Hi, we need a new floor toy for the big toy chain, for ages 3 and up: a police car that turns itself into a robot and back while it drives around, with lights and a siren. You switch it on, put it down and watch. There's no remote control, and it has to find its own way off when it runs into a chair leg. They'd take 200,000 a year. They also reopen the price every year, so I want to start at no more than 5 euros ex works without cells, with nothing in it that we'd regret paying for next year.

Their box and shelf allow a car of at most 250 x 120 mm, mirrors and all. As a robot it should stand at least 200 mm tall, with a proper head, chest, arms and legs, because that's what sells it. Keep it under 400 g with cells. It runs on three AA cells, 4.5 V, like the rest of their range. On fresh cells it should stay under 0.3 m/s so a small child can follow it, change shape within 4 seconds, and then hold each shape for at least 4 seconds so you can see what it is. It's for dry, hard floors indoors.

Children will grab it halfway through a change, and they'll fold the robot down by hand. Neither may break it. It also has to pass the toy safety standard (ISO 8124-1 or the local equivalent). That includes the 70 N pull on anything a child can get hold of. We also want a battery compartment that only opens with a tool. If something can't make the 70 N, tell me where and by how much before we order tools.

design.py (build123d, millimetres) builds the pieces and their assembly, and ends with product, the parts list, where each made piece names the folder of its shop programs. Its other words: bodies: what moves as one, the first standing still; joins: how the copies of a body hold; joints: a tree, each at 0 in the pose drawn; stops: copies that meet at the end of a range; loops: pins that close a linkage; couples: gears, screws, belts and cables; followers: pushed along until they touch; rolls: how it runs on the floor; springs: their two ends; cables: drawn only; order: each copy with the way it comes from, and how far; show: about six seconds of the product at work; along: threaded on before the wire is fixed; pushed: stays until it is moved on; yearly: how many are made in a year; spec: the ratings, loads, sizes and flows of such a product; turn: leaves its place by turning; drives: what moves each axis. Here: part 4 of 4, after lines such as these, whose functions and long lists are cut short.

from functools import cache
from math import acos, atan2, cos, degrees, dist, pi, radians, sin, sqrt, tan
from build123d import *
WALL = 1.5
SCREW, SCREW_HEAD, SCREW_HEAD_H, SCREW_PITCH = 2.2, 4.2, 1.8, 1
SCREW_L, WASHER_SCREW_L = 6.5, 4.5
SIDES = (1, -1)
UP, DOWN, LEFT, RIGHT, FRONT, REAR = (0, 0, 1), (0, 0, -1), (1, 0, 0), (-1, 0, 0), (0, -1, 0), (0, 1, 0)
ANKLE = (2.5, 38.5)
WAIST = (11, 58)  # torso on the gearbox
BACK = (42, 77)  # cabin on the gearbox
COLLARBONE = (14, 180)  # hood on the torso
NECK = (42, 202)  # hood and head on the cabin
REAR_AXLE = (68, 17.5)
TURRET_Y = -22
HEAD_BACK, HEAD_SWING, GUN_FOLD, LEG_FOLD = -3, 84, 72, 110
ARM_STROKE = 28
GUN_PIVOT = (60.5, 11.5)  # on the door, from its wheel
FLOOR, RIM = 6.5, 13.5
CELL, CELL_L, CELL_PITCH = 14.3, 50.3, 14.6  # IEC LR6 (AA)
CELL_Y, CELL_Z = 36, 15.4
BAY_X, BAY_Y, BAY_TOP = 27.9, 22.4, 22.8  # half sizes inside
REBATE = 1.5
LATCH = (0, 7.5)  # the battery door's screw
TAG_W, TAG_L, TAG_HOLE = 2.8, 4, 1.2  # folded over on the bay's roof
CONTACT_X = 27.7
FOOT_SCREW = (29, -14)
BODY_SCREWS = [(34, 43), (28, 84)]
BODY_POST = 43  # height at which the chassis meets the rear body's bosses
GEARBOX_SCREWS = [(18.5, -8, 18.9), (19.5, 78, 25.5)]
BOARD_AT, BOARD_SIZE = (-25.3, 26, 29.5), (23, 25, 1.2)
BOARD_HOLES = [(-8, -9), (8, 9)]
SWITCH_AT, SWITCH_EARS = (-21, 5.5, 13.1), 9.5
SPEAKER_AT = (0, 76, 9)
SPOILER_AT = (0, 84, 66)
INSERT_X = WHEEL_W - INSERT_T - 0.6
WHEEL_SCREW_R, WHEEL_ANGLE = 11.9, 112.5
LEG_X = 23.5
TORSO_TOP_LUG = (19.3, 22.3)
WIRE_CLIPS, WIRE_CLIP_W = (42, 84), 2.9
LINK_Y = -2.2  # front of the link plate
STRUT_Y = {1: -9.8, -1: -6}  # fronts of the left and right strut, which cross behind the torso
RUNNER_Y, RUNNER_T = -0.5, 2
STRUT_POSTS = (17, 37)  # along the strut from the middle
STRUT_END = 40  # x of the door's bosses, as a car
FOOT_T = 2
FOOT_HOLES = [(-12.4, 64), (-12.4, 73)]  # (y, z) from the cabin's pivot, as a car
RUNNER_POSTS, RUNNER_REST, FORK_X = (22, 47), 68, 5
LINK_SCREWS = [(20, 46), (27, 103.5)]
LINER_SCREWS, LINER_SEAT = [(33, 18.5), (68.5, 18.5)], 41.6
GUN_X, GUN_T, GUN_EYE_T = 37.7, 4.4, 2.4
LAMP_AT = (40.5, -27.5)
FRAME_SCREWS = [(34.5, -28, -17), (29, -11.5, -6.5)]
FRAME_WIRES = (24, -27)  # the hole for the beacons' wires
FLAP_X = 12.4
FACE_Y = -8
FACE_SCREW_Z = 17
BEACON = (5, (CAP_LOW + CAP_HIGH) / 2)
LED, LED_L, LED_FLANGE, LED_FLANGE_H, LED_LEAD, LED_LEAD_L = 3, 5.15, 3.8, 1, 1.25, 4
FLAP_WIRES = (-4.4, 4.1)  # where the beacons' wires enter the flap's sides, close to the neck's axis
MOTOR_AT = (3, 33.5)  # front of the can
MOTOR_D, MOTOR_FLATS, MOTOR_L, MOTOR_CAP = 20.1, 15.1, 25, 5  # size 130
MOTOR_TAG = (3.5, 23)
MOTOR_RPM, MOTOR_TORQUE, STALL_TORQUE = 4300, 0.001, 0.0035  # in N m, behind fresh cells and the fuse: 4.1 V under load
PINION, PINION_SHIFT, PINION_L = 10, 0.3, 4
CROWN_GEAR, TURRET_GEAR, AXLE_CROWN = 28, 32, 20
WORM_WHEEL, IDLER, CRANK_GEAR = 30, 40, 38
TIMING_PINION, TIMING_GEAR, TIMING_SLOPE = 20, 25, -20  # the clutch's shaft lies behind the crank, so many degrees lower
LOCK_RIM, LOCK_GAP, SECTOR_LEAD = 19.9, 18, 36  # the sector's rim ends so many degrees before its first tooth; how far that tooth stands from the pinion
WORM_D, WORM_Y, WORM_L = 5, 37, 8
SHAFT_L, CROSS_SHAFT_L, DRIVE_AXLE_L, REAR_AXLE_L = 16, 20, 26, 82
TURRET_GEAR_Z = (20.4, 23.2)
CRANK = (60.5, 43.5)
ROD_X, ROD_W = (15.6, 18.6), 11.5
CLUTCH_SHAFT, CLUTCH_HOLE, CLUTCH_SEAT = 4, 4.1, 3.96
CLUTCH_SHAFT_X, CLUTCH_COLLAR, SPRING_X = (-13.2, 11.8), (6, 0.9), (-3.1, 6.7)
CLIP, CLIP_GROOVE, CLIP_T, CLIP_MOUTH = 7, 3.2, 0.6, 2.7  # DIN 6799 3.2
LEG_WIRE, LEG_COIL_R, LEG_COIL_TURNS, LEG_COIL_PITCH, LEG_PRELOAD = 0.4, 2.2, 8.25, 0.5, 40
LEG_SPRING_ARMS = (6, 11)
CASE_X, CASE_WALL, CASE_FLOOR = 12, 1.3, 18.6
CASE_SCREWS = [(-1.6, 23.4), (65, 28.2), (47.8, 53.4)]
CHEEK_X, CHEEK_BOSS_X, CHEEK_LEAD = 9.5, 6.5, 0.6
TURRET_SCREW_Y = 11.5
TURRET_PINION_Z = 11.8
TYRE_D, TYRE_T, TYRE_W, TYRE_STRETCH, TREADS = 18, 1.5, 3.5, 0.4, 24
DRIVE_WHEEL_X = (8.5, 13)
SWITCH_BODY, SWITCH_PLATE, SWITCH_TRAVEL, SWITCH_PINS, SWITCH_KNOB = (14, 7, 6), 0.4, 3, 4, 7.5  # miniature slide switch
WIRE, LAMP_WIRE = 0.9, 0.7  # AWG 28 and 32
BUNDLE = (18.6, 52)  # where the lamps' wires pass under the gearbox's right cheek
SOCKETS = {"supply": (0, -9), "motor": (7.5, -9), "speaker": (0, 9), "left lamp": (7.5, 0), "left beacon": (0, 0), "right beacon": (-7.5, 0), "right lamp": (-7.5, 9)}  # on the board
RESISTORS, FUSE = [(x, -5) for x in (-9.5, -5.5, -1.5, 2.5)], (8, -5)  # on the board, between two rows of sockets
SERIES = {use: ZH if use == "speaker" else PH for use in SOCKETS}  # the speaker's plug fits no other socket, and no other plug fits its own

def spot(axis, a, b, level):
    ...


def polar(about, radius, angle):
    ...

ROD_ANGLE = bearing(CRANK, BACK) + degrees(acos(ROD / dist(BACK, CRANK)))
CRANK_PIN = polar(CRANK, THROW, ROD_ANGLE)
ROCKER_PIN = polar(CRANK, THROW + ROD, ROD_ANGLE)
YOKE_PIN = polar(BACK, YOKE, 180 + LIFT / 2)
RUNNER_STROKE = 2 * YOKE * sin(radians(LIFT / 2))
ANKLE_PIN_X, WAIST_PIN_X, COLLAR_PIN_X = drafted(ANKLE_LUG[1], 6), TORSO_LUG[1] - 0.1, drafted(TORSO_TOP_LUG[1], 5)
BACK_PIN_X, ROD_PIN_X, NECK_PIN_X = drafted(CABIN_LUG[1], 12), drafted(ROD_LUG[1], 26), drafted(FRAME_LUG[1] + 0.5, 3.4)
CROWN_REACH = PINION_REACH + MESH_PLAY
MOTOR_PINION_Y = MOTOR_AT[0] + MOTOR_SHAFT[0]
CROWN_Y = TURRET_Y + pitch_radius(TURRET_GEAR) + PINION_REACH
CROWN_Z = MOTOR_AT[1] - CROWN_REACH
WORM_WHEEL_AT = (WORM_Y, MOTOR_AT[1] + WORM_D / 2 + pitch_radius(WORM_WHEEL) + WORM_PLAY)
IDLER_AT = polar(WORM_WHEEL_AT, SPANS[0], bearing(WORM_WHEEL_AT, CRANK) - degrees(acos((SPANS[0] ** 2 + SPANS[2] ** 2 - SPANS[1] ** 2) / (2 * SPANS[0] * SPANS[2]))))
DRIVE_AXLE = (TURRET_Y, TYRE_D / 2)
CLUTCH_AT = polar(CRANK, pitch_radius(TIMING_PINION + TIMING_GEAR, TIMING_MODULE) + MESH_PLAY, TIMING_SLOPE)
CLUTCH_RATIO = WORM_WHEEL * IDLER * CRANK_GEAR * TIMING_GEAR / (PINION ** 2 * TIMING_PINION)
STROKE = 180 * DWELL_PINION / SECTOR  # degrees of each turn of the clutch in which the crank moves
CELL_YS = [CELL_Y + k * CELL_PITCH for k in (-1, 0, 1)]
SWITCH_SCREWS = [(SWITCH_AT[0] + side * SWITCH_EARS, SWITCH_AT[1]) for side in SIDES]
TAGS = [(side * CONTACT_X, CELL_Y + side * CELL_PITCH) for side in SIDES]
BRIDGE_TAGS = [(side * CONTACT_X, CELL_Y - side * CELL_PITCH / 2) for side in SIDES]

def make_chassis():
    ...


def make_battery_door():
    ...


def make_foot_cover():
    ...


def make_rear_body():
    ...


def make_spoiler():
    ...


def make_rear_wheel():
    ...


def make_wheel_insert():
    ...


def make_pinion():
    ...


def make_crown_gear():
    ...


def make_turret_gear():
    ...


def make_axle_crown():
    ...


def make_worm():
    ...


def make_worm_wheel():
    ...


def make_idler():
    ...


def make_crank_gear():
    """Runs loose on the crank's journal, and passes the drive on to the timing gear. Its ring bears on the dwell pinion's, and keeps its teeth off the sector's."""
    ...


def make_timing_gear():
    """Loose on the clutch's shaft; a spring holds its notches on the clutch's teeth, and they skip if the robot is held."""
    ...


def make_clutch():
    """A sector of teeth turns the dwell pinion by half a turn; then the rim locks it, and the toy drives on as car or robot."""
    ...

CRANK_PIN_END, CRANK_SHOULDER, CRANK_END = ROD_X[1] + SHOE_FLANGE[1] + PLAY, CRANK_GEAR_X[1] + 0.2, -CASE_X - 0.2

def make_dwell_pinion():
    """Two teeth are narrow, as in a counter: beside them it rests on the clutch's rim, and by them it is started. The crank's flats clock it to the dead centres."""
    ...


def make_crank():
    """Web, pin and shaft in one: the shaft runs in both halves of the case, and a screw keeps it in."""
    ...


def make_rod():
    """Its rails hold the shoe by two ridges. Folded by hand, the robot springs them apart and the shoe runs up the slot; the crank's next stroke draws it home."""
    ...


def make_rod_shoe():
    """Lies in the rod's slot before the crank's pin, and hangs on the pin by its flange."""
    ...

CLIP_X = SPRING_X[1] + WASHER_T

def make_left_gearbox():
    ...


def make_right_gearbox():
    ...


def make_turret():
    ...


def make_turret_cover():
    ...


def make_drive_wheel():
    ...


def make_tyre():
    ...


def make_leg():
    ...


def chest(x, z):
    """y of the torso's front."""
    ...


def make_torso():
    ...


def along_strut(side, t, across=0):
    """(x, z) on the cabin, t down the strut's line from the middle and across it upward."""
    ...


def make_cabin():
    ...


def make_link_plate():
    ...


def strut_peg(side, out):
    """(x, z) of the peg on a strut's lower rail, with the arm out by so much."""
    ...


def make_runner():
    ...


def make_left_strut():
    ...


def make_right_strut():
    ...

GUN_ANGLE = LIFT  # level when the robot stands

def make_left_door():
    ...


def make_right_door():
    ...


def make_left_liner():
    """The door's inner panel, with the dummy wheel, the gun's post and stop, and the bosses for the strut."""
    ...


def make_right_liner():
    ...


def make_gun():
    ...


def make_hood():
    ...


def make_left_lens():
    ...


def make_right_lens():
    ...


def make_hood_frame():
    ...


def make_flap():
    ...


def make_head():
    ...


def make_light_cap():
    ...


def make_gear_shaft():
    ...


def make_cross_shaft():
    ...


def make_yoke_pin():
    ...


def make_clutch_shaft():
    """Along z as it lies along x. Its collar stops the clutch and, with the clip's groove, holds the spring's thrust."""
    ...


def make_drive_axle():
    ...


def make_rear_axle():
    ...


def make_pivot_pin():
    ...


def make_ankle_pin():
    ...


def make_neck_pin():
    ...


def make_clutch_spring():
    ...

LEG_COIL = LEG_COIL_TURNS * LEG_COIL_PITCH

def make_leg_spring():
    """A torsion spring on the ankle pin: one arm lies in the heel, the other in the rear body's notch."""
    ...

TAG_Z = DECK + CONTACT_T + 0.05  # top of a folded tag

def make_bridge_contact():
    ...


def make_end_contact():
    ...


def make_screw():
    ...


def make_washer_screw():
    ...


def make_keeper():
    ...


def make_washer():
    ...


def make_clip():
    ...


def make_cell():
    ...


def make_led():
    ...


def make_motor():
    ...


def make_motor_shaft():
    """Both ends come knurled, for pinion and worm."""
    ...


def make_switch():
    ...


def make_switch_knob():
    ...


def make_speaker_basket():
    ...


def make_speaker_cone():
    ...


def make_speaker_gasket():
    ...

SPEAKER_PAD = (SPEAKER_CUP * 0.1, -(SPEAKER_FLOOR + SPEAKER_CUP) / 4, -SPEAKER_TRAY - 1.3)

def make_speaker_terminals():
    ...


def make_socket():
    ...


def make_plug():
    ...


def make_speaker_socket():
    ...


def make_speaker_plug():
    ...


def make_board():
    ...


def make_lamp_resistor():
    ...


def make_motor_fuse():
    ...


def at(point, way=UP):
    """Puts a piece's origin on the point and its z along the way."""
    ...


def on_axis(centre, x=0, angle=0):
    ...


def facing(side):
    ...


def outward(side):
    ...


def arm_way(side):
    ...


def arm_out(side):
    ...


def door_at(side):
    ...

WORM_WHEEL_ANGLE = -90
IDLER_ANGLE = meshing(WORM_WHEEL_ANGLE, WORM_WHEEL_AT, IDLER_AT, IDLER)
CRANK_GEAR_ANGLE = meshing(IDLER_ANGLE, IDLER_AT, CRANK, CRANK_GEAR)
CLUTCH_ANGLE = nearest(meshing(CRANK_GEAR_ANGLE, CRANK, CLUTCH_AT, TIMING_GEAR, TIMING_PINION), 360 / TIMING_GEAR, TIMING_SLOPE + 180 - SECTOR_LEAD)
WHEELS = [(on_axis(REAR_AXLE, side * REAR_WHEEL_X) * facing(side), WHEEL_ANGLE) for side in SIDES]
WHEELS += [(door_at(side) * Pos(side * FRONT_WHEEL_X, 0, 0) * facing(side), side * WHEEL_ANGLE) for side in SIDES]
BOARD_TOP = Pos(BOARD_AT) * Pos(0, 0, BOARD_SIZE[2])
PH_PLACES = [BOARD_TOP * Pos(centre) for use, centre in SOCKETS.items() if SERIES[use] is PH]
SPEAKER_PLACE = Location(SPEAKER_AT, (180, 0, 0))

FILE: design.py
HOOD_LAMPS = [on_axis(NECK) * at((side * LAMP_AT[0], LAMP_AT[1], FRAME_SCREWS[0][2] - LED_FLANGE_H)) for side in SIDES]
BEACONS = [on_axis(NECK) * at((side * BEACON[0], FACE_Y, BEACON[1]), FRONT) for side in SIDES]

if __name__ == "__main__":
    long_screw, washer_screw = make_screw(), make_washer_screw()
    gear_shaft, cross_shaft, pinion, pivot_pin, ankle_pin = make_gear_shaft(), make_cross_shaft(), make_pinion(), make_pivot_pin(), make_ankle_pin()
    rear_wheel, insert, drive_wheel, tyre = make_rear_wheel(), make_wheel_insert(), make_drive_wheel(), make_tyre()
    leg, leg_spring, gun, led, cell = make_leg(), make_leg_spring(), make_gun(), make_led(), make_cell()
    resistor = make_lamp_resistor()
    bridge_contact, end_contact, header, housing = make_bridge_contact(), make_end_contact(), make_socket(), make_plug()
    assembly = Compound(children=[
        Location() * make_chassis(),  # Chassis-1
        Location() * make_battery_door(),  # Battery door-1
        at((*LATCH, FLOOR), DOWN) * long_screw,  # Door screw-1
        at((*LATCH, FLOOR + WALL)) * make_keeper(),  # Keeper washer-1
        *[Pos(*BRIDGE_TAGS[side < 0], 0) * facing(side) * bridge_contact for side in SIDES],  # Bridge contact
        *[Pos(*TAGS[side < 0], 0) * facing(side) * end_contact for side in SIDES],  # End contact
        *[at((-way * CELL_L / 2, y, CELL_Z), outward(way)) * cell for y, way in zip(CELL_YS, (-1, 1, -1))],  # Cell
        Pos(SWITCH_AT) * make_switch(),  # Switch-1
        Pos(SWITCH_AT) * Pos(SWITCH_TRAVEL / 2, 0, 0) * make_switch_knob(),  # Switch knob-1
        *[at((*centre, SWITCH_AT[2] + SWITCH_PLATE)) * long_screw for centre in SWITCH_SCREWS],  # Switch screw
        SPEAKER_PLACE * make_speaker_basket(),  # Speaker basket-1
        SPEAKER_PLACE * make_speaker_cone(),  # Speaker cone-1
        SPEAKER_PLACE * make_speaker_gasket(),  # Speaker gasket-1
        SPEAKER_PLACE * make_speaker_terminals(),  # Speaker terminals-1
        Pos(BOARD_AT) * make_board(),  # Board-1
        *[BOARD_TOP * Pos(centre) * resistor for centre in RESISTORS],  # Lamp resistor
        BOARD_TOP * Pos(FUSE) * make_motor_fuse(),  # Motor fuse-1
        *[BOARD_TOP * Pos(centre) * long_screw for centre in BOARD_HOLES],  # Board screw
        *[place * header for place in PH_PLACES],  # Socket
        *[place * housing for place in PH_PLACES],  # Plug
        BOARD_TOP * Pos(SOCKETS["speaker"]) * make_speaker_socket(),  # Speaker socket-1
        BOARD_TOP * Pos(SOCKETS["speaker"]) * make_speaker_plug(),  # Speaker plug-1
        Location() * make_left_gearbox(),  # Left gearbox half-1
        Location() * make_right_gearbox(),  # Right gearbox half-1
        *[at((-1 - WALL, *centre), RIGHT) * long_screw for centre in CASE_SCREWS],  # Case screw
        *[at((side * x, y, z - WALL), DOWN) * long_screw for x, y, z in GEARBOX_SCREWS for side in SIDES],  # Gearbox screw
        on_axis(MOTOR_AT) * make_motor(),  # Motor-1
        on_axis(MOTOR_AT) * make_motor_shaft(),  # Motor shaft-1
        at((0, MOTOR_PINION_Y, MOTOR_AT[1]), REAR) * pinion,  # Pinion-1
        Location((0, TURRET_Y, TURRET_PINION_Z), (0, 0, 180 / PINION)) * pinion,  # Pinion-2
        at((0, WORM_Y, MOTOR_AT[1]), REAR) * Rot(0, 0, -90) * make_worm(),  # Worm-1
        at((0, CROWN_Y, CASE_FLOOR + 0.1)) * gear_shaft,  # Gear shaft-1
        at((0, TURRET_Y, TURRET_PINION_Z)) * gear_shaft,  # Gear shaft-2
        *[at((-CROSS_SHAFT_L / 2, *centre), LEFT) * cross_shaft for centre in (WORM_WHEEL_AT, IDLER_AT)],  # Cross shaft
        at((-CASE_X, *YOKE_PIN), RIGHT) * make_yoke_pin(),  # Yoke pin-1
        Pos(0, CROWN_Y, CROWN_Z) * make_crown_gear(),  # Crown gear-1
        Pos(0, TURRET_Y, TURRET_GEAR_Z[0]) * make_turret_gear(),  # Turret gear-1
        on_axis(WORM_WHEEL_AT, 0, WORM_WHEEL_ANGLE) * make_worm_wheel(),  # Worm wheel-1
        on_axis(IDLER_AT, 0, IDLER_ANGLE) * make_idler(),  # Idler-1
        on_axis(CRANK, 0, CRANK_GEAR_ANGLE) * make_crank_gear(),  # Crank gear-1
        at((0, *CLUTCH_AT), LEFT) * make_clutch_shaft(),  # Clutch shaft-1
        on_axis(CLUTCH_AT, 0, CLUTCH_ANGLE) * make_clutch(),  # Clutch-1
        on_axis(CLUTCH_AT, 0, CLUTCH_ANGLE) * make_timing_gear(),  # Timing gear-1
        at((SPRING_X[0], *CLUTCH_AT), LEFT) * make_clutch_spring(),  # Clutch spring-1
        at((SPRING_X[1], *CLUTCH_AT), LEFT) * make_washer(),  # Clutch washer-1
        at((CLIP_X, *CLUTCH_AT), LEFT) * make_clip(),  # Clutch clip-1
        on_axis(CRANK, 0, TIMING_SLOPE) * make_dwell_pinion(),  # Dwell pinion-1
        on_axis(CRANK, 0, ROD_ANGLE) * make_crank(),  # Crank-1
        on_axis(CRANK_PIN, 0, ROD_ANGLE) * make_rod(),  # Rod-1
        on_axis(CRANK_PIN, 0, ROD_ANGLE) * make_rod_shoe(),  # Rod shoe-1
        *[place * washer_screw for place in (at((CRANK_PIN_END, *CRANK_PIN), LEFT), at((CRANK_END, *CRANK), RIGHT))],  # Crank screw
        at((ROD_PIN_X, *ROCKER_PIN), LEFT) * pivot_pin,  # Rod pin-1
        Pos(0, TURRET_Y, 0) * make_turret(),  # Turret-1
        Pos(0, TURRET_Y, 0) * make_turret_cover(),  # Turret cover-1
        *[at((0, TURRET_Y + side * TURRET_SCREW_Y, DRIVE_AXLE[1] - 1 - WALL), DOWN) * long_screw for side in SIDES],  # Turret screw
        at((-DRIVE_AXLE_L / 2, *DRIVE_AXLE), LEFT) * make_drive_axle(),  # Drive axle-1
        at((CROWN_REACH, *DRIVE_AXLE), RIGHT) * make_axle_crown(),  # Axle crown-1
        *[on_axis(DRIVE_AXLE, side * DRIVE_WHEEL_X[0]) * facing(side) * drive_wheel for side in SIDES],  # Drive wheel
        *[on_axis(DRIVE_AXLE, side * (DRIVE_WHEEL_X[1] - TYRE_W)) * facing(side) * tyre for side in SIDES],  # Tyre
        at((-REAR_AXLE_L / 2, *REAR_AXLE), LEFT) * make_rear_axle(),  # Rear axle-1
        *[place * rear_wheel for place, _ in WHEELS[:2]],  # Rear wheel
        *[place * on_axis((0, 0), INSERT_X, angle) * insert for place, angle in WHEELS],  # Wheel insert
        *[place * at((0, *polar((0, 0), side * WHEEL_SCREW_R, angle)), RIGHT) * long_screw for place, angle in WHEELS for side in SIDES],  # Wheel screw
        Location() * make_foot_cover(),  # Foot cover-1
        *[at((side * FOOT_SCREW[0], FOOT_SCREW[1], RIM - WALL), DOWN) * long_screw for side in SIDES],  # Foot screw
        *[on_axis(ANKLE, side * LEG_X) * leg for side in SIDES],  # Leg
        *[on_axis(ANKLE, side * LEG_X + LEG_COIL / 2) * leg_spring for side in SIDES],  # Leg spring
        *[at((side * ANKLE_PIN_X, *ANKLE), outward(side)) * ankle_pin for side in SIDES],  # Ankle pin
        Location() * make_rear_body(),  # Rear body-1
        *[at((side * x, y, BODY_POST - WALL), DOWN) * long_screw for x, y in BODY_SCREWS for side in SIDES],  # Body screw
        Pos(SPOILER_AT) * make_spoiler(),  # Spoiler-1
        on_axis(WAIST) * make_torso(),  # Torso-1
        *[at((side * WAIST_PIN_X, *WAIST), outward(side)) * pivot_pin for side in SIDES],  # Waist pin
        *[at((side * BACK_PIN_X, *BACK), outward(side)) * pivot_pin for side in SIDES],  # Back pin
        *[at((side * COLLAR_PIN_X, *COLLARBONE), outward(side)) * pivot_pin for side in SIDES],  # Collar pin
        on_axis(BACK) * make_cabin(),  # Cabin-1
        on_axis(BACK) * make_runner(),  # Runner-1
        on_axis(BACK) * at((0, RUNNER_Y - 0.2, RUNNER_POSTS[0]), FRONT) * washer_screw,  # Runner screw-1
        on_axis(BACK) * make_link_plate(),  # Link plate-1
        *[on_axis(BACK) * at((side * x, LINK_Y, z), FRONT) * long_screw for x, z in LINK_SCREWS for side in SIDES],  # Plate screw
        *[on_axis(BACK) * at(spot("y", *along_strut(side, t), STRUT_Y[side] - 0.2), FRONT) * washer_screw for side in SIDES for t in STRUT_POSTS],  # Strut screw
        arm_out(1) * make_left_strut(),  # Left strut-1
        arm_out(-1) * make_right_strut(),  # Right strut-1
        door_at(1) * make_left_door(),  # Left door-1
        door_at(-1) * make_right_door(),  # Right door-1
        door_at(1) * make_left_liner(),  # Left liner-1
        door_at(-1) * make_right_liner(),  # Right liner-1
        *[door_at(side) * at((side * LINER_SEAT, *centre), outward(-side)) * washer_screw for side in SIDES for centre in LINER_SCREWS],  # Liner screw
        *[arm_out(side) * at((side * (STRUT_END - FOOT_T), *centre), outward(-side)) * long_screw for side in SIDES for centre in FOOT_HOLES],  # Arm screw
        *[door_at(side) * on_axis(GUN_PIVOT, side * GUN_X, GUN_ANGLE) * gun for side in SIDES],  # Gun
        *[door_at(side) * at((side * (GUN_X - GUN_EYE_T / 2 - 0.2), *GUN_PIVOT), outward(-side)) * washer_screw for side in SIDES],  # Gun screw
        on_axis(NECK) * make_hood_frame(),  # Hood frame-1
        at((-NECK_PIN_X, *NECK), RIGHT) * make_neck_pin(),  # Neck pin-1
        on_axis(NECK) * make_hood(),  # Hood-1
        *[on_axis(NECK) * at((side * x, y, z), DOWN) * long_screw for x, y, z in FRAME_SCREWS for side in SIDES],  # Hood screw
        on_axis(NECK) * make_left_lens(),  # Left lens-1
        on_axis(NECK) * make_right_lens(),  # Right lens-1
        on_axis(NECK) * make_flap(),  # Flap-1
        on_axis(NECK) * make_head(),  # Head-1
        on_axis(NECK) * at((0, FACE_Y + 2 + WALL, FACE_SCREW_Z), REAR) * long_screw,  # Head screw-1
        on_axis(NECK) * make_light_cap(),  # Light cap-1
        *[place * led for place in (HOOD_LAMPS[0], BEACONS[0])],  # Red LED
        *[place * led for place in (HOOD_LAMPS[1], BEACONS[1])],  # Blue LED
    ])


# ---- The product
def copies(name, *numbers):
    return [f"{name}-{n}" for n in numbers]


def made(folder, material="ABS", finish="black plastic", **more):
    return {"folder": folder, "material": material, "finish": finish, **more}


def bought(name, material, finish, grams, **more):
    return {"bought": name, "material": material, "finish": finish, "grams": grams, **more}


def hinge(name, on, moves, centre, axis=LEFT, **more):
    return {"name": name, "type": "hinge", "on": on, "moves": moves, "at": centre if len(centre) == 3 else (0, *centre), "axis": axis, **more}


def slide(name, on, moves, point, axis, span, **more):
    return {"name": name, "type": "slide", "on": on, "moves": moves, "at": point, "axis": axis, "range": span, **more}


def step(names, way=UP, travel=30):
    return {"put": names if isinstance(names, list) else [names], "from": way, "travel": travel}


def group(name, first, *steps):
    return {"group": name, "steps": [{"put": first if isinstance(first, list) else [first]}, *steps]}


def insert_steps(n, side):
    return step(f"Wheel insert-{n}", outward(side), 10), step(copies("Wheel screw", 2 * n - 1, 2 * n), outward(-side), 10)


def arm_group(n, side):
    hand, inward, pair = ARMS[side].title(), outward(-side), (2 * n - 1, 2 * n)
    return group(f"{ARMS[side]} arm", f"{hand} liner-1", *insert_steps(n + 2, side), step(f"{hand} door-1", outward(side), 15), step(copies("Liner screw", *pair), inward, 10),
                 step(f"Gun-{n}", inward, 10), step(f"Gun screw-{n}", inward, 10), step(f"{hand} strut-1", inward, 10), step(copies("Arm screw", *pair), inward, 8))


def on_cabin(x, y, z):
    return x, BACK[0] + y, BACK[1] + z


def gun_pivot(side):
    return tuple((door_at(side) * on_axis(GUN_PIVOT, side * GUN_X)).position)


def ramp(side):
    """The slot of the runner in which a strut's peg runs."""
    (x0, z0), (x1, z1) = strut_peg(side, 0), strut_peg(side, ARM_STROKE)
    return {"type": "slot", "at": on_cabin(x1, RUNNER_Y + RUNNER_T / 2, z1), "axis": REAR, "along": tuple(Vector(x1 - x0, 0, z1 - z0 + RUNNER_STROKE).normalized())}


def cable(d, colour, *through):
    return {"d": d, "finish": f"{colour} plastic", "through": list(through)}


def fixed(*stations):
    return [["base", point, way] for point, way in stations]


def pole(use, side):
    """Where a wire enters its plug; the first pole lies at -x."""
    (x, y), series = SOCKETS[use], SERIES[use]
    return BOARD_AT[0] + x + side * series["pitch"] / 2, BOARD_AT[1] + y, BOARD_AT[2] + BOARD_SIZE[2] + series["height"] + 1


def supply_wires():
    minus, plus = [(x * (1 - (TAG_L - TAG_W / 2) / CONTACT_X), y, TAG_Z + WIRE / 2) for x, y in TAGS]
    x, y, z = SWITCH_AT[0], SWITCH_AT[1], SWITCH_AT[2] + SWITCH_BODY[2] + 3
    return [cable(WIRE, "red", *fixed((plus, FRONT), ((x - 1, y + 4, z + 5), FRONT), ((x, y, z), DOWN))),
            cable(WIRE, "red", *fixed(((x + SWITCH_PINS, y, z), UP), ((-18.5, 10.5, 28.5), (0.5, 0.3, 1)), ((-16.5, 11.8, 40), UP), ((-21.5, 14.3, 46.5), (-1, 0.5, 0)), (pole("supply", -1), DOWN))),
            cable(WIRE, "black", *fixed((minus, FRONT), ((23, 28, 37), (-0.2, -0.8, 0.8)), ((10, 16, 49.5), RIGHT), ((-17, 16.5, 49.5), RIGHT), (pole("supply", 1), DOWN)))]


def motor_wires():
    y, z = MOTOR_AT[0] + MOTOR_TAG[1], MOTOR_AT[1] + MOTOR_FLATS / 2 + 2.5
    return [cable(WIRE, colour, *fixed(((-side * MOTOR_TAG[0], y, z), (0, -1, 1)), ((-10, 19.5 + side, 46.5 - side * 0.8), RIGHT), (pole("motor", side), DOWN)))
            for side, colour in ((-1, "red"), (1, "black"))]


def speaker_wires():
    x, y, z = SPEAKER_PAD[0], SPEAKER_AT[1] - SPEAKER_PAD[1], SPEAKER_AT[2] - SPEAKER_PAD[2]
    return [cable(WIRE, "white", *fixed(((side * x, y, z), UP), ((-8, 77, 19 + side), (-0.7, -0.7, 0.3)), ((-17, 68, 23 + side), (-0.6, -0.7, 0.4)),
                                       ((pole("speaker", side)[0], 58, 30), (0, -1, 0.8)),
                                       ((pole("speaker", side)[0], 40, 43.5), FRONT), (pole("speaker", side), DOWN))) for side in SIDES]


def lamp_wires():
    """Eight wires cross the waist on its axis, run up the torso's back through two clips, and cross into the hood on the collar's axis; four go on into the head."""
    on_neck = lambda x, y, z: (x, NECK[0] + y, NECK[1] + z)
    on_torso = lambda x, y, z: (x, WAIST[0] + y, WAIST[1] + z)
    pitch, low, wires = LAMP_WIRE + 0.02, FRAME_SCREWS[0][2], []
    for column, (use, side) in enumerate((("lamp", -1), ("beacon", -1), ("beacon", 1), ("lamp", 1))):
        for lead in SIDES:
            x, row = pitch * (column - 1.5), (LAMP_WIRE + 0.1) * lead / 2
            flank = side * (TORSO_TOP_LUG[1] + 1.4) + x - side * pitch
            way = [*fixed((pole(f"{ARMS[side]} {use}", lead), UP), ((-CASE_X - 4, BUNDLE[0] + row, BUNDLE[1] - x), (1, -0.2, 0.1)), ((-CHEEK_BOSS_X, BUNDLE[0] + row, BUNDLE[1] - x), LEFT),
                          ((x, WAIST[0] + 4 + row, WAIST[1]), (0, -0.7, 0.7))),
                   *(["torso", on_torso(x, 1.2 + row, z), UP] for z in (9, 30)), *(["torso", on_torso(x, chest(0, z) + WALL + 1.2 + row, z), UP] for z in WIRE_CLIPS),
                   ["torso", on_torso(flank, 1 + row, 106), UP], ["hood", (flank + side, COLLARBONE[0] + row, COLLARBONE[1] - 1), UP]]
            if use == "lamp":
                led = side * LAMP_AT[0] + lead * LED_LEAD, LAMP_AT[1] + 0.25, low - LED_FLANGE_H - LED_LEAD_L + 0.6
                way += [["hood", on_neck(side * 32, -25 + row, low - 4), outward(side)], ["hood", on_neck(*led), outward(side)]]
            else:
                led = side * BEACON[0] + lead * LED_LEAD, FACE_Y + 2, BEACON[1] - 0.25
                way += [["hood", on_neck(side * FRAME_WIRES[0], FRAME_WIRES[1] + row, low + WALL), UP], ["hood", on_neck(side * 19 + row, -13, -2), (-side * 0.3, 1, 0.5)],
                        ["head", on_neck(side * (FLAP_X - WALL / 2), FLAP_WIRES[0] + row, FLAP_WIRES[1]), outward(-side)],
                        ["head", on_neck(side * 5.8 + row, -5, 17), UP], ["head", on_neck(*led), UP]]
            wires.append(cable(LAMP_WIRE, "black" if lead < 0 else "red" if side > 0 else "blue", *way))
    return wires


POM, STEEL, WHITE = "acetal (POM)", "cold-heading steel C10C", "white plastic"
MOTOR = "brushed DC motor 130, double shaft with knurled ends, 4.5 V, 6500 rpm, 1 W"  # its speed without load, and what it draws under load
SWITCH = "miniature slide switch, SPDT, 1 A, body 14 x 7, holes 19 apart"
SPEAKER = "small loudspeaker 28 x 5, 32 ohm, 0.5 W"
TAPPING = {"bought": f"TAPPING {SCREW}x{SCREW_L}"}
WASHER_HEAD = bought(f"washer-head tapping screw {SCREW} x {WASHER_SCREW_L}", "steel", "zinc steel", 0.3,
                     threads=[{"male": True, "d": SCREW, "pitch": -SCREW_PITCH, "from": (0, 0, 0), "to": (0, 0, -WASHER_SCREW_L)}])
ARMS = {1: "left", -1: "right"}
CHIPS = [*copies("Lamp resistor", 1, 2, 3, 4), "Motor fuse-1"]
HEADERS, PLUGS = ([*copies(name, *range(1, len(PH_PLACES) + 1)), f"Speaker {name.lower()}-1"] for name in ("Socket", "Plug"))

product = {
    "name": "Self-transforming police car robot",
    "yearly": 200000,
    "pieces": {
        **{name: made(name.lower().replace(" ", "_")) for name in (
            "Chassis", "Battery door", "Foot cover", "Rear body", "Spoiler", "Rear wheel", "Leg", "Torso", "Cabin", "Link plate",
            "Left door", "Right door", "Left liner", "Right liner", "Hood", "Hood frame", "Flap", "Drive wheel")},
        "Left gearbox half": made("left_gearbox", "PA6"),
        "Right gearbox half": made("right_gearbox", "PA6"),
        "Turret": made("turret", POM),
        "Turret cover": made("turret_cover", POM),
        "Head": made("head", finish="chrome"),
        "Gun": made("gun", finish="chrome"),
        "Wheel insert": made("wheel_insert", finish="chrome"),
        "Left lens": made("left_lens", "PC", "clear"),
        "Right lens": made("right_lens", "PC", "clear"),
        "Light cap": made("light_cap", "PC", "clear"),
        "Tyre": made("tyre", "TPE", "black rubber"),
        "Runner": made("runner", POM),
        "Rod": made("rod", POM),
        "Rod shoe": made("rod_shoe", "PA6"),
        **{name: made(name.lower().replace(" ", "_"), "polyarylamide (PA MXD6-GF50)") for name in ("Left strut", "Right strut")},
        **{name: made(name.lower().replace(" ", "_"), POM, WHITE) for name in ("Pinion", "Turret gear", "Worm wheel", "Crank gear", "Clutch", "Crank")},
        **{name: made(name.lower().replace(" ", "_"), "PA6", WHITE) for name in ("Crown gear", "Axle crown", "Worm", "Idler", "Timing gear", "Dwell pinion")},
        **{name: made(name.lower().replace(" ", "_"), STEEL, "nickel") for name in (
            "Gear shaft", "Cross shaft", "Yoke pin", "Clutch shaft", "Drive axle", "Rear axle", "Ankle pin", "Neck pin")},
        **{f"{place} pin": made("pivot_pin", STEEL, "nickel") for place in ("Rod", "Waist", "Back", "Collar")},
        "Clutch spring": made("clutch_spring", "spring steel", "steel"),
        "Leg spring": made("leg_spring", "spring steel", "steel", flexible=True),
        "Bridge contact": made("bridge_contact", "stainless spring steel 301", "nickel", flexible=True, set=True),
        "End contact": made("end_contact", "stainless spring steel 301", "nickel", flexible=True, set=True),
        "Board": made("board", "FR4", "green"),
        **{f"{place} screw": TAPPING for place in ("Door", "Switch", "Board", "Case", "Gearbox", "Turret", "Foot", "Body", "Plate", "Arm", "Wheel", "Hood", "Head")},
        **{f"{place} screw": WASHER_HEAD for place in ("Crank", "Runner", "Strut", "Liner", "Gun")},
        "Keeper washer": bought(f"nylon retaining washer for a {SCREW} screw", "PA6", WHITE, 0.01),
        "Clutch washer": {"bought": f"ISO7089 M{CLUTCH_SHAFT}"},
        "Clutch clip": {"bought": f"DIN6799 {CLIP_GROOVE}"},
        "Cell": {"bought": "CELL AA"},
        **{f"{colour.title()} LED": bought(f"self-flashing LED 3 mm, {colour}, 1.5 Hz, 20 mA", "epoxy", f"{colour} plastic", 0.15) for colour in ("red", "blue")},
        "Motor": bought(MOTOR, "steel", "zinc steel", 16.4),
        "Motor shaft": bought(MOTOR, "steel", "steel", 1.1),
        "Switch": bought(SWITCH, "steel", "zinc steel", 1.5),
        "Switch knob": bought(SWITCH, "PA6", "black plastic", 0.1),
        "Speaker basket": bought(SPEAKER, "zinc steel", "zinc steel", 5.2),
        "Speaker cone": bought(SPEAKER, "paper or polyester film", "black", 0.16, flexible=True),
        "Speaker gasket": bought(SPEAKER, "grey board", "grey", 0.08),
        "Speaker terminals": bought(SPEAKER, "epoxy board with solder pads", "green", 0.03),
        "Socket": bought("JST B2B-PH-K header, 2 A", "PA6", WHITE, 0.15),
        "Plug": bought("JST PHR-2 plug, 2 A", "PA6", WHITE, 0.1),
        "Lamp resistor": bought("chip resistor 0805, 150 ohm", "ceramic", "black plastic", 0.005),
        "Motor fuse": bought("resettable chip fuse 1206, holds 0.25 A, trips at 0.5 A", "epoxy", "green", 0.01),
        "Speaker socket": bought("JST B2B-ZR header, 1 A", "PA6", WHITE, 0.08),
        "Speaker plug": bought("JST ZHR-2 plug, 1 A", "PA6", WHITE, 0.05),
    },

    "bodies": {
        "base": ["Chassis-1"],
        "knob": ["Switch knob-1"],
        "rotor": ["Motor shaft-1", "Pinion-1", "Worm-1"],
        "crown": ["Crown gear-1", "Gear shaft-1"],
        "turret shaft": ["Turret gear-1", "Gear shaft-2", "Pinion-2"],
        "turret": ["Turret-1", "Turret cover-1", *copies("Turret screw", 1, 2)],
        "drive axle": ["Drive axle-1", "Axle crown-1", *copies("Drive wheel", 1, 2), *copies("Tyre", 1, 2)],
        "rear axle": ["Rear axle-1", *copies("Rear wheel", 1, 2), *copies("Wheel insert", 1, 2), *copies("Wheel screw", 1, 2, 3, 4)],
        "worm wheel": ["Worm wheel-1", "Cross shaft-1"],
        "idler": ["Idler-1", "Cross shaft-2"],
        "crank gear": ["Crank gear-1"],
        # The timing gear is loose on its shaft, and turns with it only while the clutch holds
        "clutch": ["Clutch-1", "Clutch shaft-1", "Timing gear-1", "Clutch spring-1", "Clutch washer-1", "Clutch clip-1"],
        "crank": ["Crank-1", "Dwell pinion-1", *copies("Crank screw", 1, 2)],
        "rod": ["Rod-1", "Rod shoe-1"],  # the shoe slides only when the robot is folded by hand
        "cabin": ["Cabin-1", "Rod pin-1", *copies("Back pin", 1, 2), "Link plate-1", "Runner screw-1", *copies("Plate screw", 1, 2, 3, 4), *copies("Strut screw", 1, 2, 3, 4)],
        "torso": ["Torso-1", *copies("Waist pin", 1, 2), *copies("Collar pin", 1, 2)],
        "hood": ["Hood-1", "Hood frame-1", "Left lens-1", "Right lens-1", "Neck pin-1", *copies("Hood screw", 1, 2, 3, 4), "Red LED-1", "Blue LED-1"],
        "head": ["Flap-1", "Head-1", "Head screw-1", "Light cap-1", "Red LED-2", "Blue LED-2"],
        "runner": ["Runner-1"],
        "left arm": ["Left strut-1", "Left door-1", "Left liner-1", "Wheel insert-3", "Gun screw-1", *copies("Arm screw", 1, 2), *copies("Liner screw", 1, 2), *copies("Wheel screw", 5, 6)],
        "right arm": ["Right strut-1", "Right door-1", "Right liner-1", "Wheel insert-4", "Gun screw-2", *copies("Arm screw", 3, 4), *copies("Liner screw", 3, 4), *copies("Wheel screw", 7, 8)],
        "left gun": ["Gun-1"],
        "right gun": ["Gun-2"],
        "left leg": ["Leg-1"],
        "right leg": ["Leg-2"],
    },
    "joins": [
        *[[a, b, "press"] for a, b in (
            ("Pinion-1", "Motor shaft-1"), ("Worm-1", "Motor shaft-1"), ("Crown gear-1", "Gear shaft-1"), ("Turret gear-1", "Gear shaft-2"), ("Pinion-2", "Gear shaft-2"),
            ("Worm wheel-1", "Cross shaft-1"), ("Idler-1", "Cross shaft-2"), ("Clutch-1", "Clutch shaft-1"), ("Axle crown-1", "Drive axle-1"),
            ("Rod pin-1", "Cabin-1"), ("Neck pin-1", "Hood frame-1"), ("Yoke pin-1", "Right gearbox half-1"))],
        *[[f"{a}-{n}", b, "press"] for n in (1, 2) for a, b in (
            ("Drive wheel", "Drive axle-1"), ("Rear wheel", "Rear axle-1"), ("Ankle pin", "Foot cover-1"), ("Back pin", "Cabin-1"), ("Waist pin", "Torso-1"), ("Collar pin", "Torso-1"))],
        *[[f"Tyre-{n}", f"Drive wheel-{n}", "press"] for n in (1, 2)],  # stretched on
        *[[a, b, "press"] for a, b in zip(PLUGS, HEADERS)],  # a friction lock, pulled off by hand
        *[[name, "Board-1", "solder"] for name in [*CHIPS, *HEADERS]],
        *[[a, b, "glue"] for a, b in (("Left lens-1", "Hood-1"), ("Right lens-1", "Hood-1"), ("Speaker gasket-1", "Chassis-1"), ("Spoiler-1", "Rear body-1"))],
        *[[f"{colour} LED-{n}", seat, "glue"] for colour in ("Red", "Blue") for n, seat in ((1, "Hood frame-1"), (2, "Light cap-1"))],
    ],
    "joints": [
        slide("switch", "base", "knob", SWITCH_AT, RIGHT, (0, SWITCH_TRAVEL)),
        hinge("crank", "base", "crank", CRANK),
        hinge("clutch", "base", "clutch", CLUTCH_AT),
        hinge("crank gear", "base", "crank gear", CRANK),
        hinge("idler", "base", "idler", IDLER_AT),
        hinge("worm wheel", "base", "worm wheel", WORM_WHEEL_AT),
        hinge("motor", "base", "rotor", MOTOR_AT, REAR),
        hinge("crown", "base", "crown", (CROWN_Y, CROWN_Z), UP),
        hinge("turret shaft", "base", "turret shaft", (TURRET_Y, TURRET_GEAR_Z[0]), UP),
        hinge("turret", "base", "turret", (TURRET_Y, CASE_FLOOR), UP),
        hinge("drive wheels", "turret", "drive axle", DRIVE_AXLE),
        hinge("rear wheels", "base", "rear axle", REAR_AXLE),
        hinge("lift", "base", "cabin", BACK),
        hinge("rod", "cabin", "rod", (ROD_X[0], *ROCKER_PIN)),
        hinge("waist", "base", "torso", WAIST),
        hinge("hood", "cabin", "hood", NECK),
        hinge("head", "hood", "head", NECK, range=(HEAD_BACK, HEAD_SWING)),
        slide("runner", "cabin", "runner", on_cabin(0, RUNNER_Y, RUNNER_POSTS[0]), UP, (0, RUNNER_STROKE)),
        *[slide(f"{name} arm", "cabin", f"{name} arm", on_cabin(*spot("y", *along_strut(side, STRUT_POSTS[0]), STRUT_Y[side])), arm_way(side), (-ARM_STROKE, 0)) for side, name in ARMS.items()],
        *[hinge(f"{name} gun", f"{name} arm", f"{name} gun", gun_pivot(side), range=(-GUN_FOLD, 0)) for side, name in ARMS.items()],
        *[hinge(f"{name} ankle", "base", f"{name} leg", (side * LEG_X, *ANKLE), range=(0, LEG_FOLD)) for side, name in ARMS.items()],
    ],
    "loops": [
        {"between": ["rod", "crank"], "at": (ROD_X[0], *CRANK_PIN), "axis": LEFT},
        {"between": ["torso", "hood"], "at": (0, *COLLARBONE), "axis": LEFT},
        {"between": ["runner", "base"], "type": "slot", "at": (0, *YOKE_PIN), "axis": LEFT, "along": REAR},
        *[{"between": ["runner", f"{name} arm"], **ramp(side)} for side, name in ARMS.items()],
    ],
    "couples": [
        {"follows": "worm wheel", "drive": "motor", "ratio": -1 / WORM_WHEEL, "between": ["Worm wheel-1", "Worm-1"]},
        {"follows": "idler", "drive": "worm wheel", "ratio": -PINION / IDLER, "between": ["Idler-1", "Worm wheel-1"]},
        {"follows": "crank gear", "drive": "idler", "ratio": -PINION / CRANK_GEAR, "between": ["Crank gear-1", "Idler-1"]},
        {"follows": "clutch", "drive": "crank gear", "ratio": -TIMING_PINION / TIMING_GEAR, "between": ["Timing gear-1", "Crank gear-1"]},
        {"follows": "crown", "drive": "motor", "ratio": PINION / CROWN_GEAR, "between": ["Crown gear-1", "Pinion-1"]},
        {"follows": "turret shaft", "drive": "crown", "ratio": -PINION / TURRET_GEAR, "between": ["Turret gear-1", "Crown gear-1"]},
        # A differential: the turret's own swing rolls the crown on the pinion too, and turns the wheels by half its angle
        {"follows": "drive wheels", "drive": "turret shaft", "ratio": -PINION / AXLE_CROWN, "between": ["Axle crown-1", "Pinion-2"]},
    ],
    "followers": [  # head and guns follow by their weight, the legs by their springs
        {"joint": "crank", "between": ["Dwell pinion-1", "Clutch-1"], "pushed": True},
        {"joint": "head", "between": ["Flap-1", "Cabin-1"], "toward": 1},
        *[{"joint": f"{name} gun", "between": [f"Gun-{n}", "Foot cover-1"], "toward": 1} for n, name in enumerate(ARMS.values(), 1)],
        *[{"joint": f"{name} ankle", "between": [f"Leg-{n}", "Torso-1"], "toward": -1} for n, name in enumerate(ARMS.values(), 1)],
    ],
    "stops": [
        {"joint": "head", "at": HEAD_BACK, "between": ["Flap-1", "Hood frame-1"]},
        {"joint": "head", "at": HEAD_SWING, "between": ["Light cap-1", "Hood frame-1"]},
        {"joint": "left gun", "at": 0, "between": ["Gun-1", "Left liner-1"]},
        {"joint": "right gun", "at": 0, "between": ["Gun-2", "Right liner-1"]},
    ],
    "springs": [{"copy": f"Leg spring-{n}", "from": ["base", (side * LEG_X, ANKLE[0] + LEG_SPRING_ARMS[1], ANKLE[1] + LEG_COIL_R)],
                 "to": [f"{name} leg", (side * LEG_X + LEG_COIL, ANKLE[0] - LEG_COIL_R, ANKLE[1] - LEG_SPRING_ARMS[0])]} for n, (side, name) in enumerate(ARMS.items(), 1)],
    # One rail: 4.5 V from three AA cells, through the slide switch; 0.35 A running, 0.75 A with the motor stalled, until its 250 mA resettable fuse opens.
    # The siren chip drives the speaker through a transistor, and each lamp flashes by itself behind its resistor; each has its own plug
    "cables": [*supply_wires(), *motor_wires(), *speaker_wires(), *lamp_wires()],
    "rolls": {"along": FRONT, "wheels": [["rear wheels", "Rear wheel-1"], ["drive wheels", "Tyre-1"]], "driven_by": "drive wheels"},
    # One motor drives all: 0.23 m/s over the floor, a stroke of 3.3 s with 0.12 N m at the crank, then 3.9 s as car or robot. Gears, clutch, runner and struts are greased.
    "drives": [{"joint": "motor", "by": ["Motor-1", "Motor shaft-1"], "rated": MOTOR_TORQUE, "peak": STALL_TORQUE, "speed": 6 * MOTOR_RPM}],
    "order": [
        {"put": ["Chassis-1"]},
        step([*copies("Bridge contact", 1, 2), *copies("End contact", 1, 2)], DOWN),
        step(["Switch-1", "Switch knob-1"]),
        step(copies("Switch screw", 1, 2)),
        step(["Speaker basket-1", "Speaker cone-1", "Speaker gasket-1", "Speaker terminals-1"]),
        group("board", "Board-1", step(CHIPS, UP, 10), step(HEADERS, UP, 10)),
        step("@board"),
        step(copies("Board screw", 1, 2)),
        group("rear axle", "Rear axle-1", group("left wheel", "Rear wheel-1", *insert_steps(1, 1)), step("@left wheel", LEFT, 12)),
        step("@rear axle", LEFT, 100),
        group("right wheel", "Rear wheel-2", *insert_steps(2, -1)),
        step("@right wheel", RIGHT, 20),
        group("motor", ["Motor-1", "Motor shaft-1"], step("Pinion-1", FRONT, 8), step("Worm-1", REAR, 12)),
        group("crown", "Crown gear-1", step("Gear shaft-1", DOWN, 20)),
        group("worm wheel", "Worm wheel-1", step("Cross shaft-1", RIGHT, 20)),
        group("idler", "Idler-1", step("Cross shaft-2", LEFT, 20)),
        group("clutch", "Clutch shaft-1", step("Clutch-1", LEFT, 25), step("Timing gear-1", LEFT, 25), step("Clutch spring-1", LEFT, 20), step("Clutch washer-1", LEFT, 10),
              step("Clutch clip-1", FRONT, 8)),
        group("turret shaft", "Gear shaft-2", step("Pinion-2", DOWN, 8)),
        group("left drive wheel", "Drive wheel-1", step("Tyre-1", LEFT, 8)),
        group("right drive wheel", "Drive wheel-2", step("Tyre-2", RIGHT, 8)),
        group("drive axle", "Drive axle-1", step("Axle crown-1", LEFT, 15), step("@left drive wheel", LEFT, 8), step("@right drive wheel", RIGHT, 8)),
        group("turret", "Turret-1", step("@turret shaft", DOWN, 25), step("Turret gear-1", UP, 12), step("@drive axle", DOWN, 20), step("Turret cover-1", DOWN, 15),
              step(copies("Turret screw", 1, 2), DOWN, 15)),
        group("train", "@turret", step("@crown", UP, 15), step("@motor", UP, 15)),
        group("gearbox", "Left gearbox half-1", step("@idler", RIGHT), step("@train", RIGHT, 40), step("@worm wheel", RIGHT), step("Crank-1", LEFT), step("Crank gear-1", RIGHT),
              step("@clutch", RIGHT, 40), step("Dwell pinion-1", RIGHT), step("Right gearbox half-1", RIGHT), step([*copies("Case screw", 1, 2, 3), "Crank screw-2"], RIGHT, 20),
              step("Rod-1", LEFT, 10), step("Rod shoe-1", LEFT, 10), step("Crank screw-1", LEFT, 10)),
        step("@gearbox", UP, 50),
        step(copies("Gearbox screw", 1, 2, 3, 4), DOWN),
        group("feet", "Foot cover-1", group("left leg", "Leg-1", step("Leg spring-1", REAR, 15)), group("right leg", "Leg-2", step("Leg spring-2", REAR, 15)),
              step(["@left leg", "@right leg"], UP, 20), step("Ankle pin-1", LEFT, 25), step("Ankle pin-2", RIGHT, 25)),
        step("@feet", FRONT, 70),
        step(copies("Foot screw", 1, 2), DOWN, 15),
        group("face", "Head-1", group("beacon", "Light cap-1", step(["Red LED-2", "Blue LED-2"], REAR, 10)), step("@beacon", REAR, 15)),
        group("head", "Flap-1", step("@face", FRONT, 20), step("Head screw-1", REAR, 15)),
        group("hood", "Hood-1", step(["Left lens-1", "Right lens-1"], UP, 30)),
        # The chest brings all lamps and their wires, which are plugged in before the rear body covers the board
        group("chest", "Hood frame-1", step("Torso-1", DOWN), step("Collar pin-1", LEFT), step("Collar pin-2", RIGHT), step(["Red LED-1", "Blue LED-1"], DOWN, 10),
              step("@head", UP, 40), step("@hood", UP, 70), step(copies("Hood screw", 1, 2, 3, 4), DOWN, 15)),
        step("@chest", UP, 60),
        step("Waist pin-1", LEFT, 45), step("Waist pin-2", RIGHT, 45),
        step(PLUGS, UP, 10),
        group("tail", "Rear body-1", step("Spoiler-1", UP, 15)),
        {"put": ["@tail"], "path": [(0, 0, 32), (0, 100, 0)]},
        arm_group(1, 1),
        arm_group(2, -1),
        group("cabin", "Cabin-1", step("Runner-1", FRONT), step("Runner screw-1", FRONT, 10), step("Link plate-1", FRONT), step(copies("Plate screw", 1, 2, 3, 4), FRONT, 10),
              step("@right arm", FRONT, 60), step("@left arm", FRONT, 60), step(copies("Strut screw", 1, 2, 3, 4), FRONT, 10)),
        {"put": ["@cabin"], "turn": {"at": (0, *BACK), "axis": LEFT, "angle": -12}, "path": [(0, 0, 25), (0, 80, 0)]},
        step(["Back pin-1", "Rod pin-1"], LEFT, 75),
        step(["Back pin-2", "Yoke pin-1", "Neck pin-1"], RIGHT, 75),
        step(copies("Body screw", 1, 2, 3, 4), DOWN, 45),
        *[step(f"Cell-{n}", DOWN) for n in (1, 2, 3)],
        step("Keeper washer-1", DOWN, 10),
        {"put": ["Battery door-1"], "turn": {"at": (0, CELL_Y + BAY_Y + REBATE, FLOOR + WALL), "axis": LEFT, "angle": 15}, "path": [(0, -5.5, -1.5), (0, 0, -20)]},
        step("Door screw-1", DOWN, 10),
    ],
    "show": [
        {"light": True, "seconds": 0.1},
        {"move": {"motor": (STROKE + LOCK_GAP) * CLUTCH_RATIO}, "seconds": 3, "steady": True},
        {"move": {"motor": 360 * CLUTCH_RATIO}, "seconds": 0.6, "steady": True},
        {"move": {"motor": (360 + STROKE + LOCK_GAP) * CLUTCH_RATIO}, "seconds": 3, "steady": True},
        {"move": {"turret": 360}, "seconds": 0.4},
    ],
    "spec": {"grams": 398, "volts": 4.5},
}
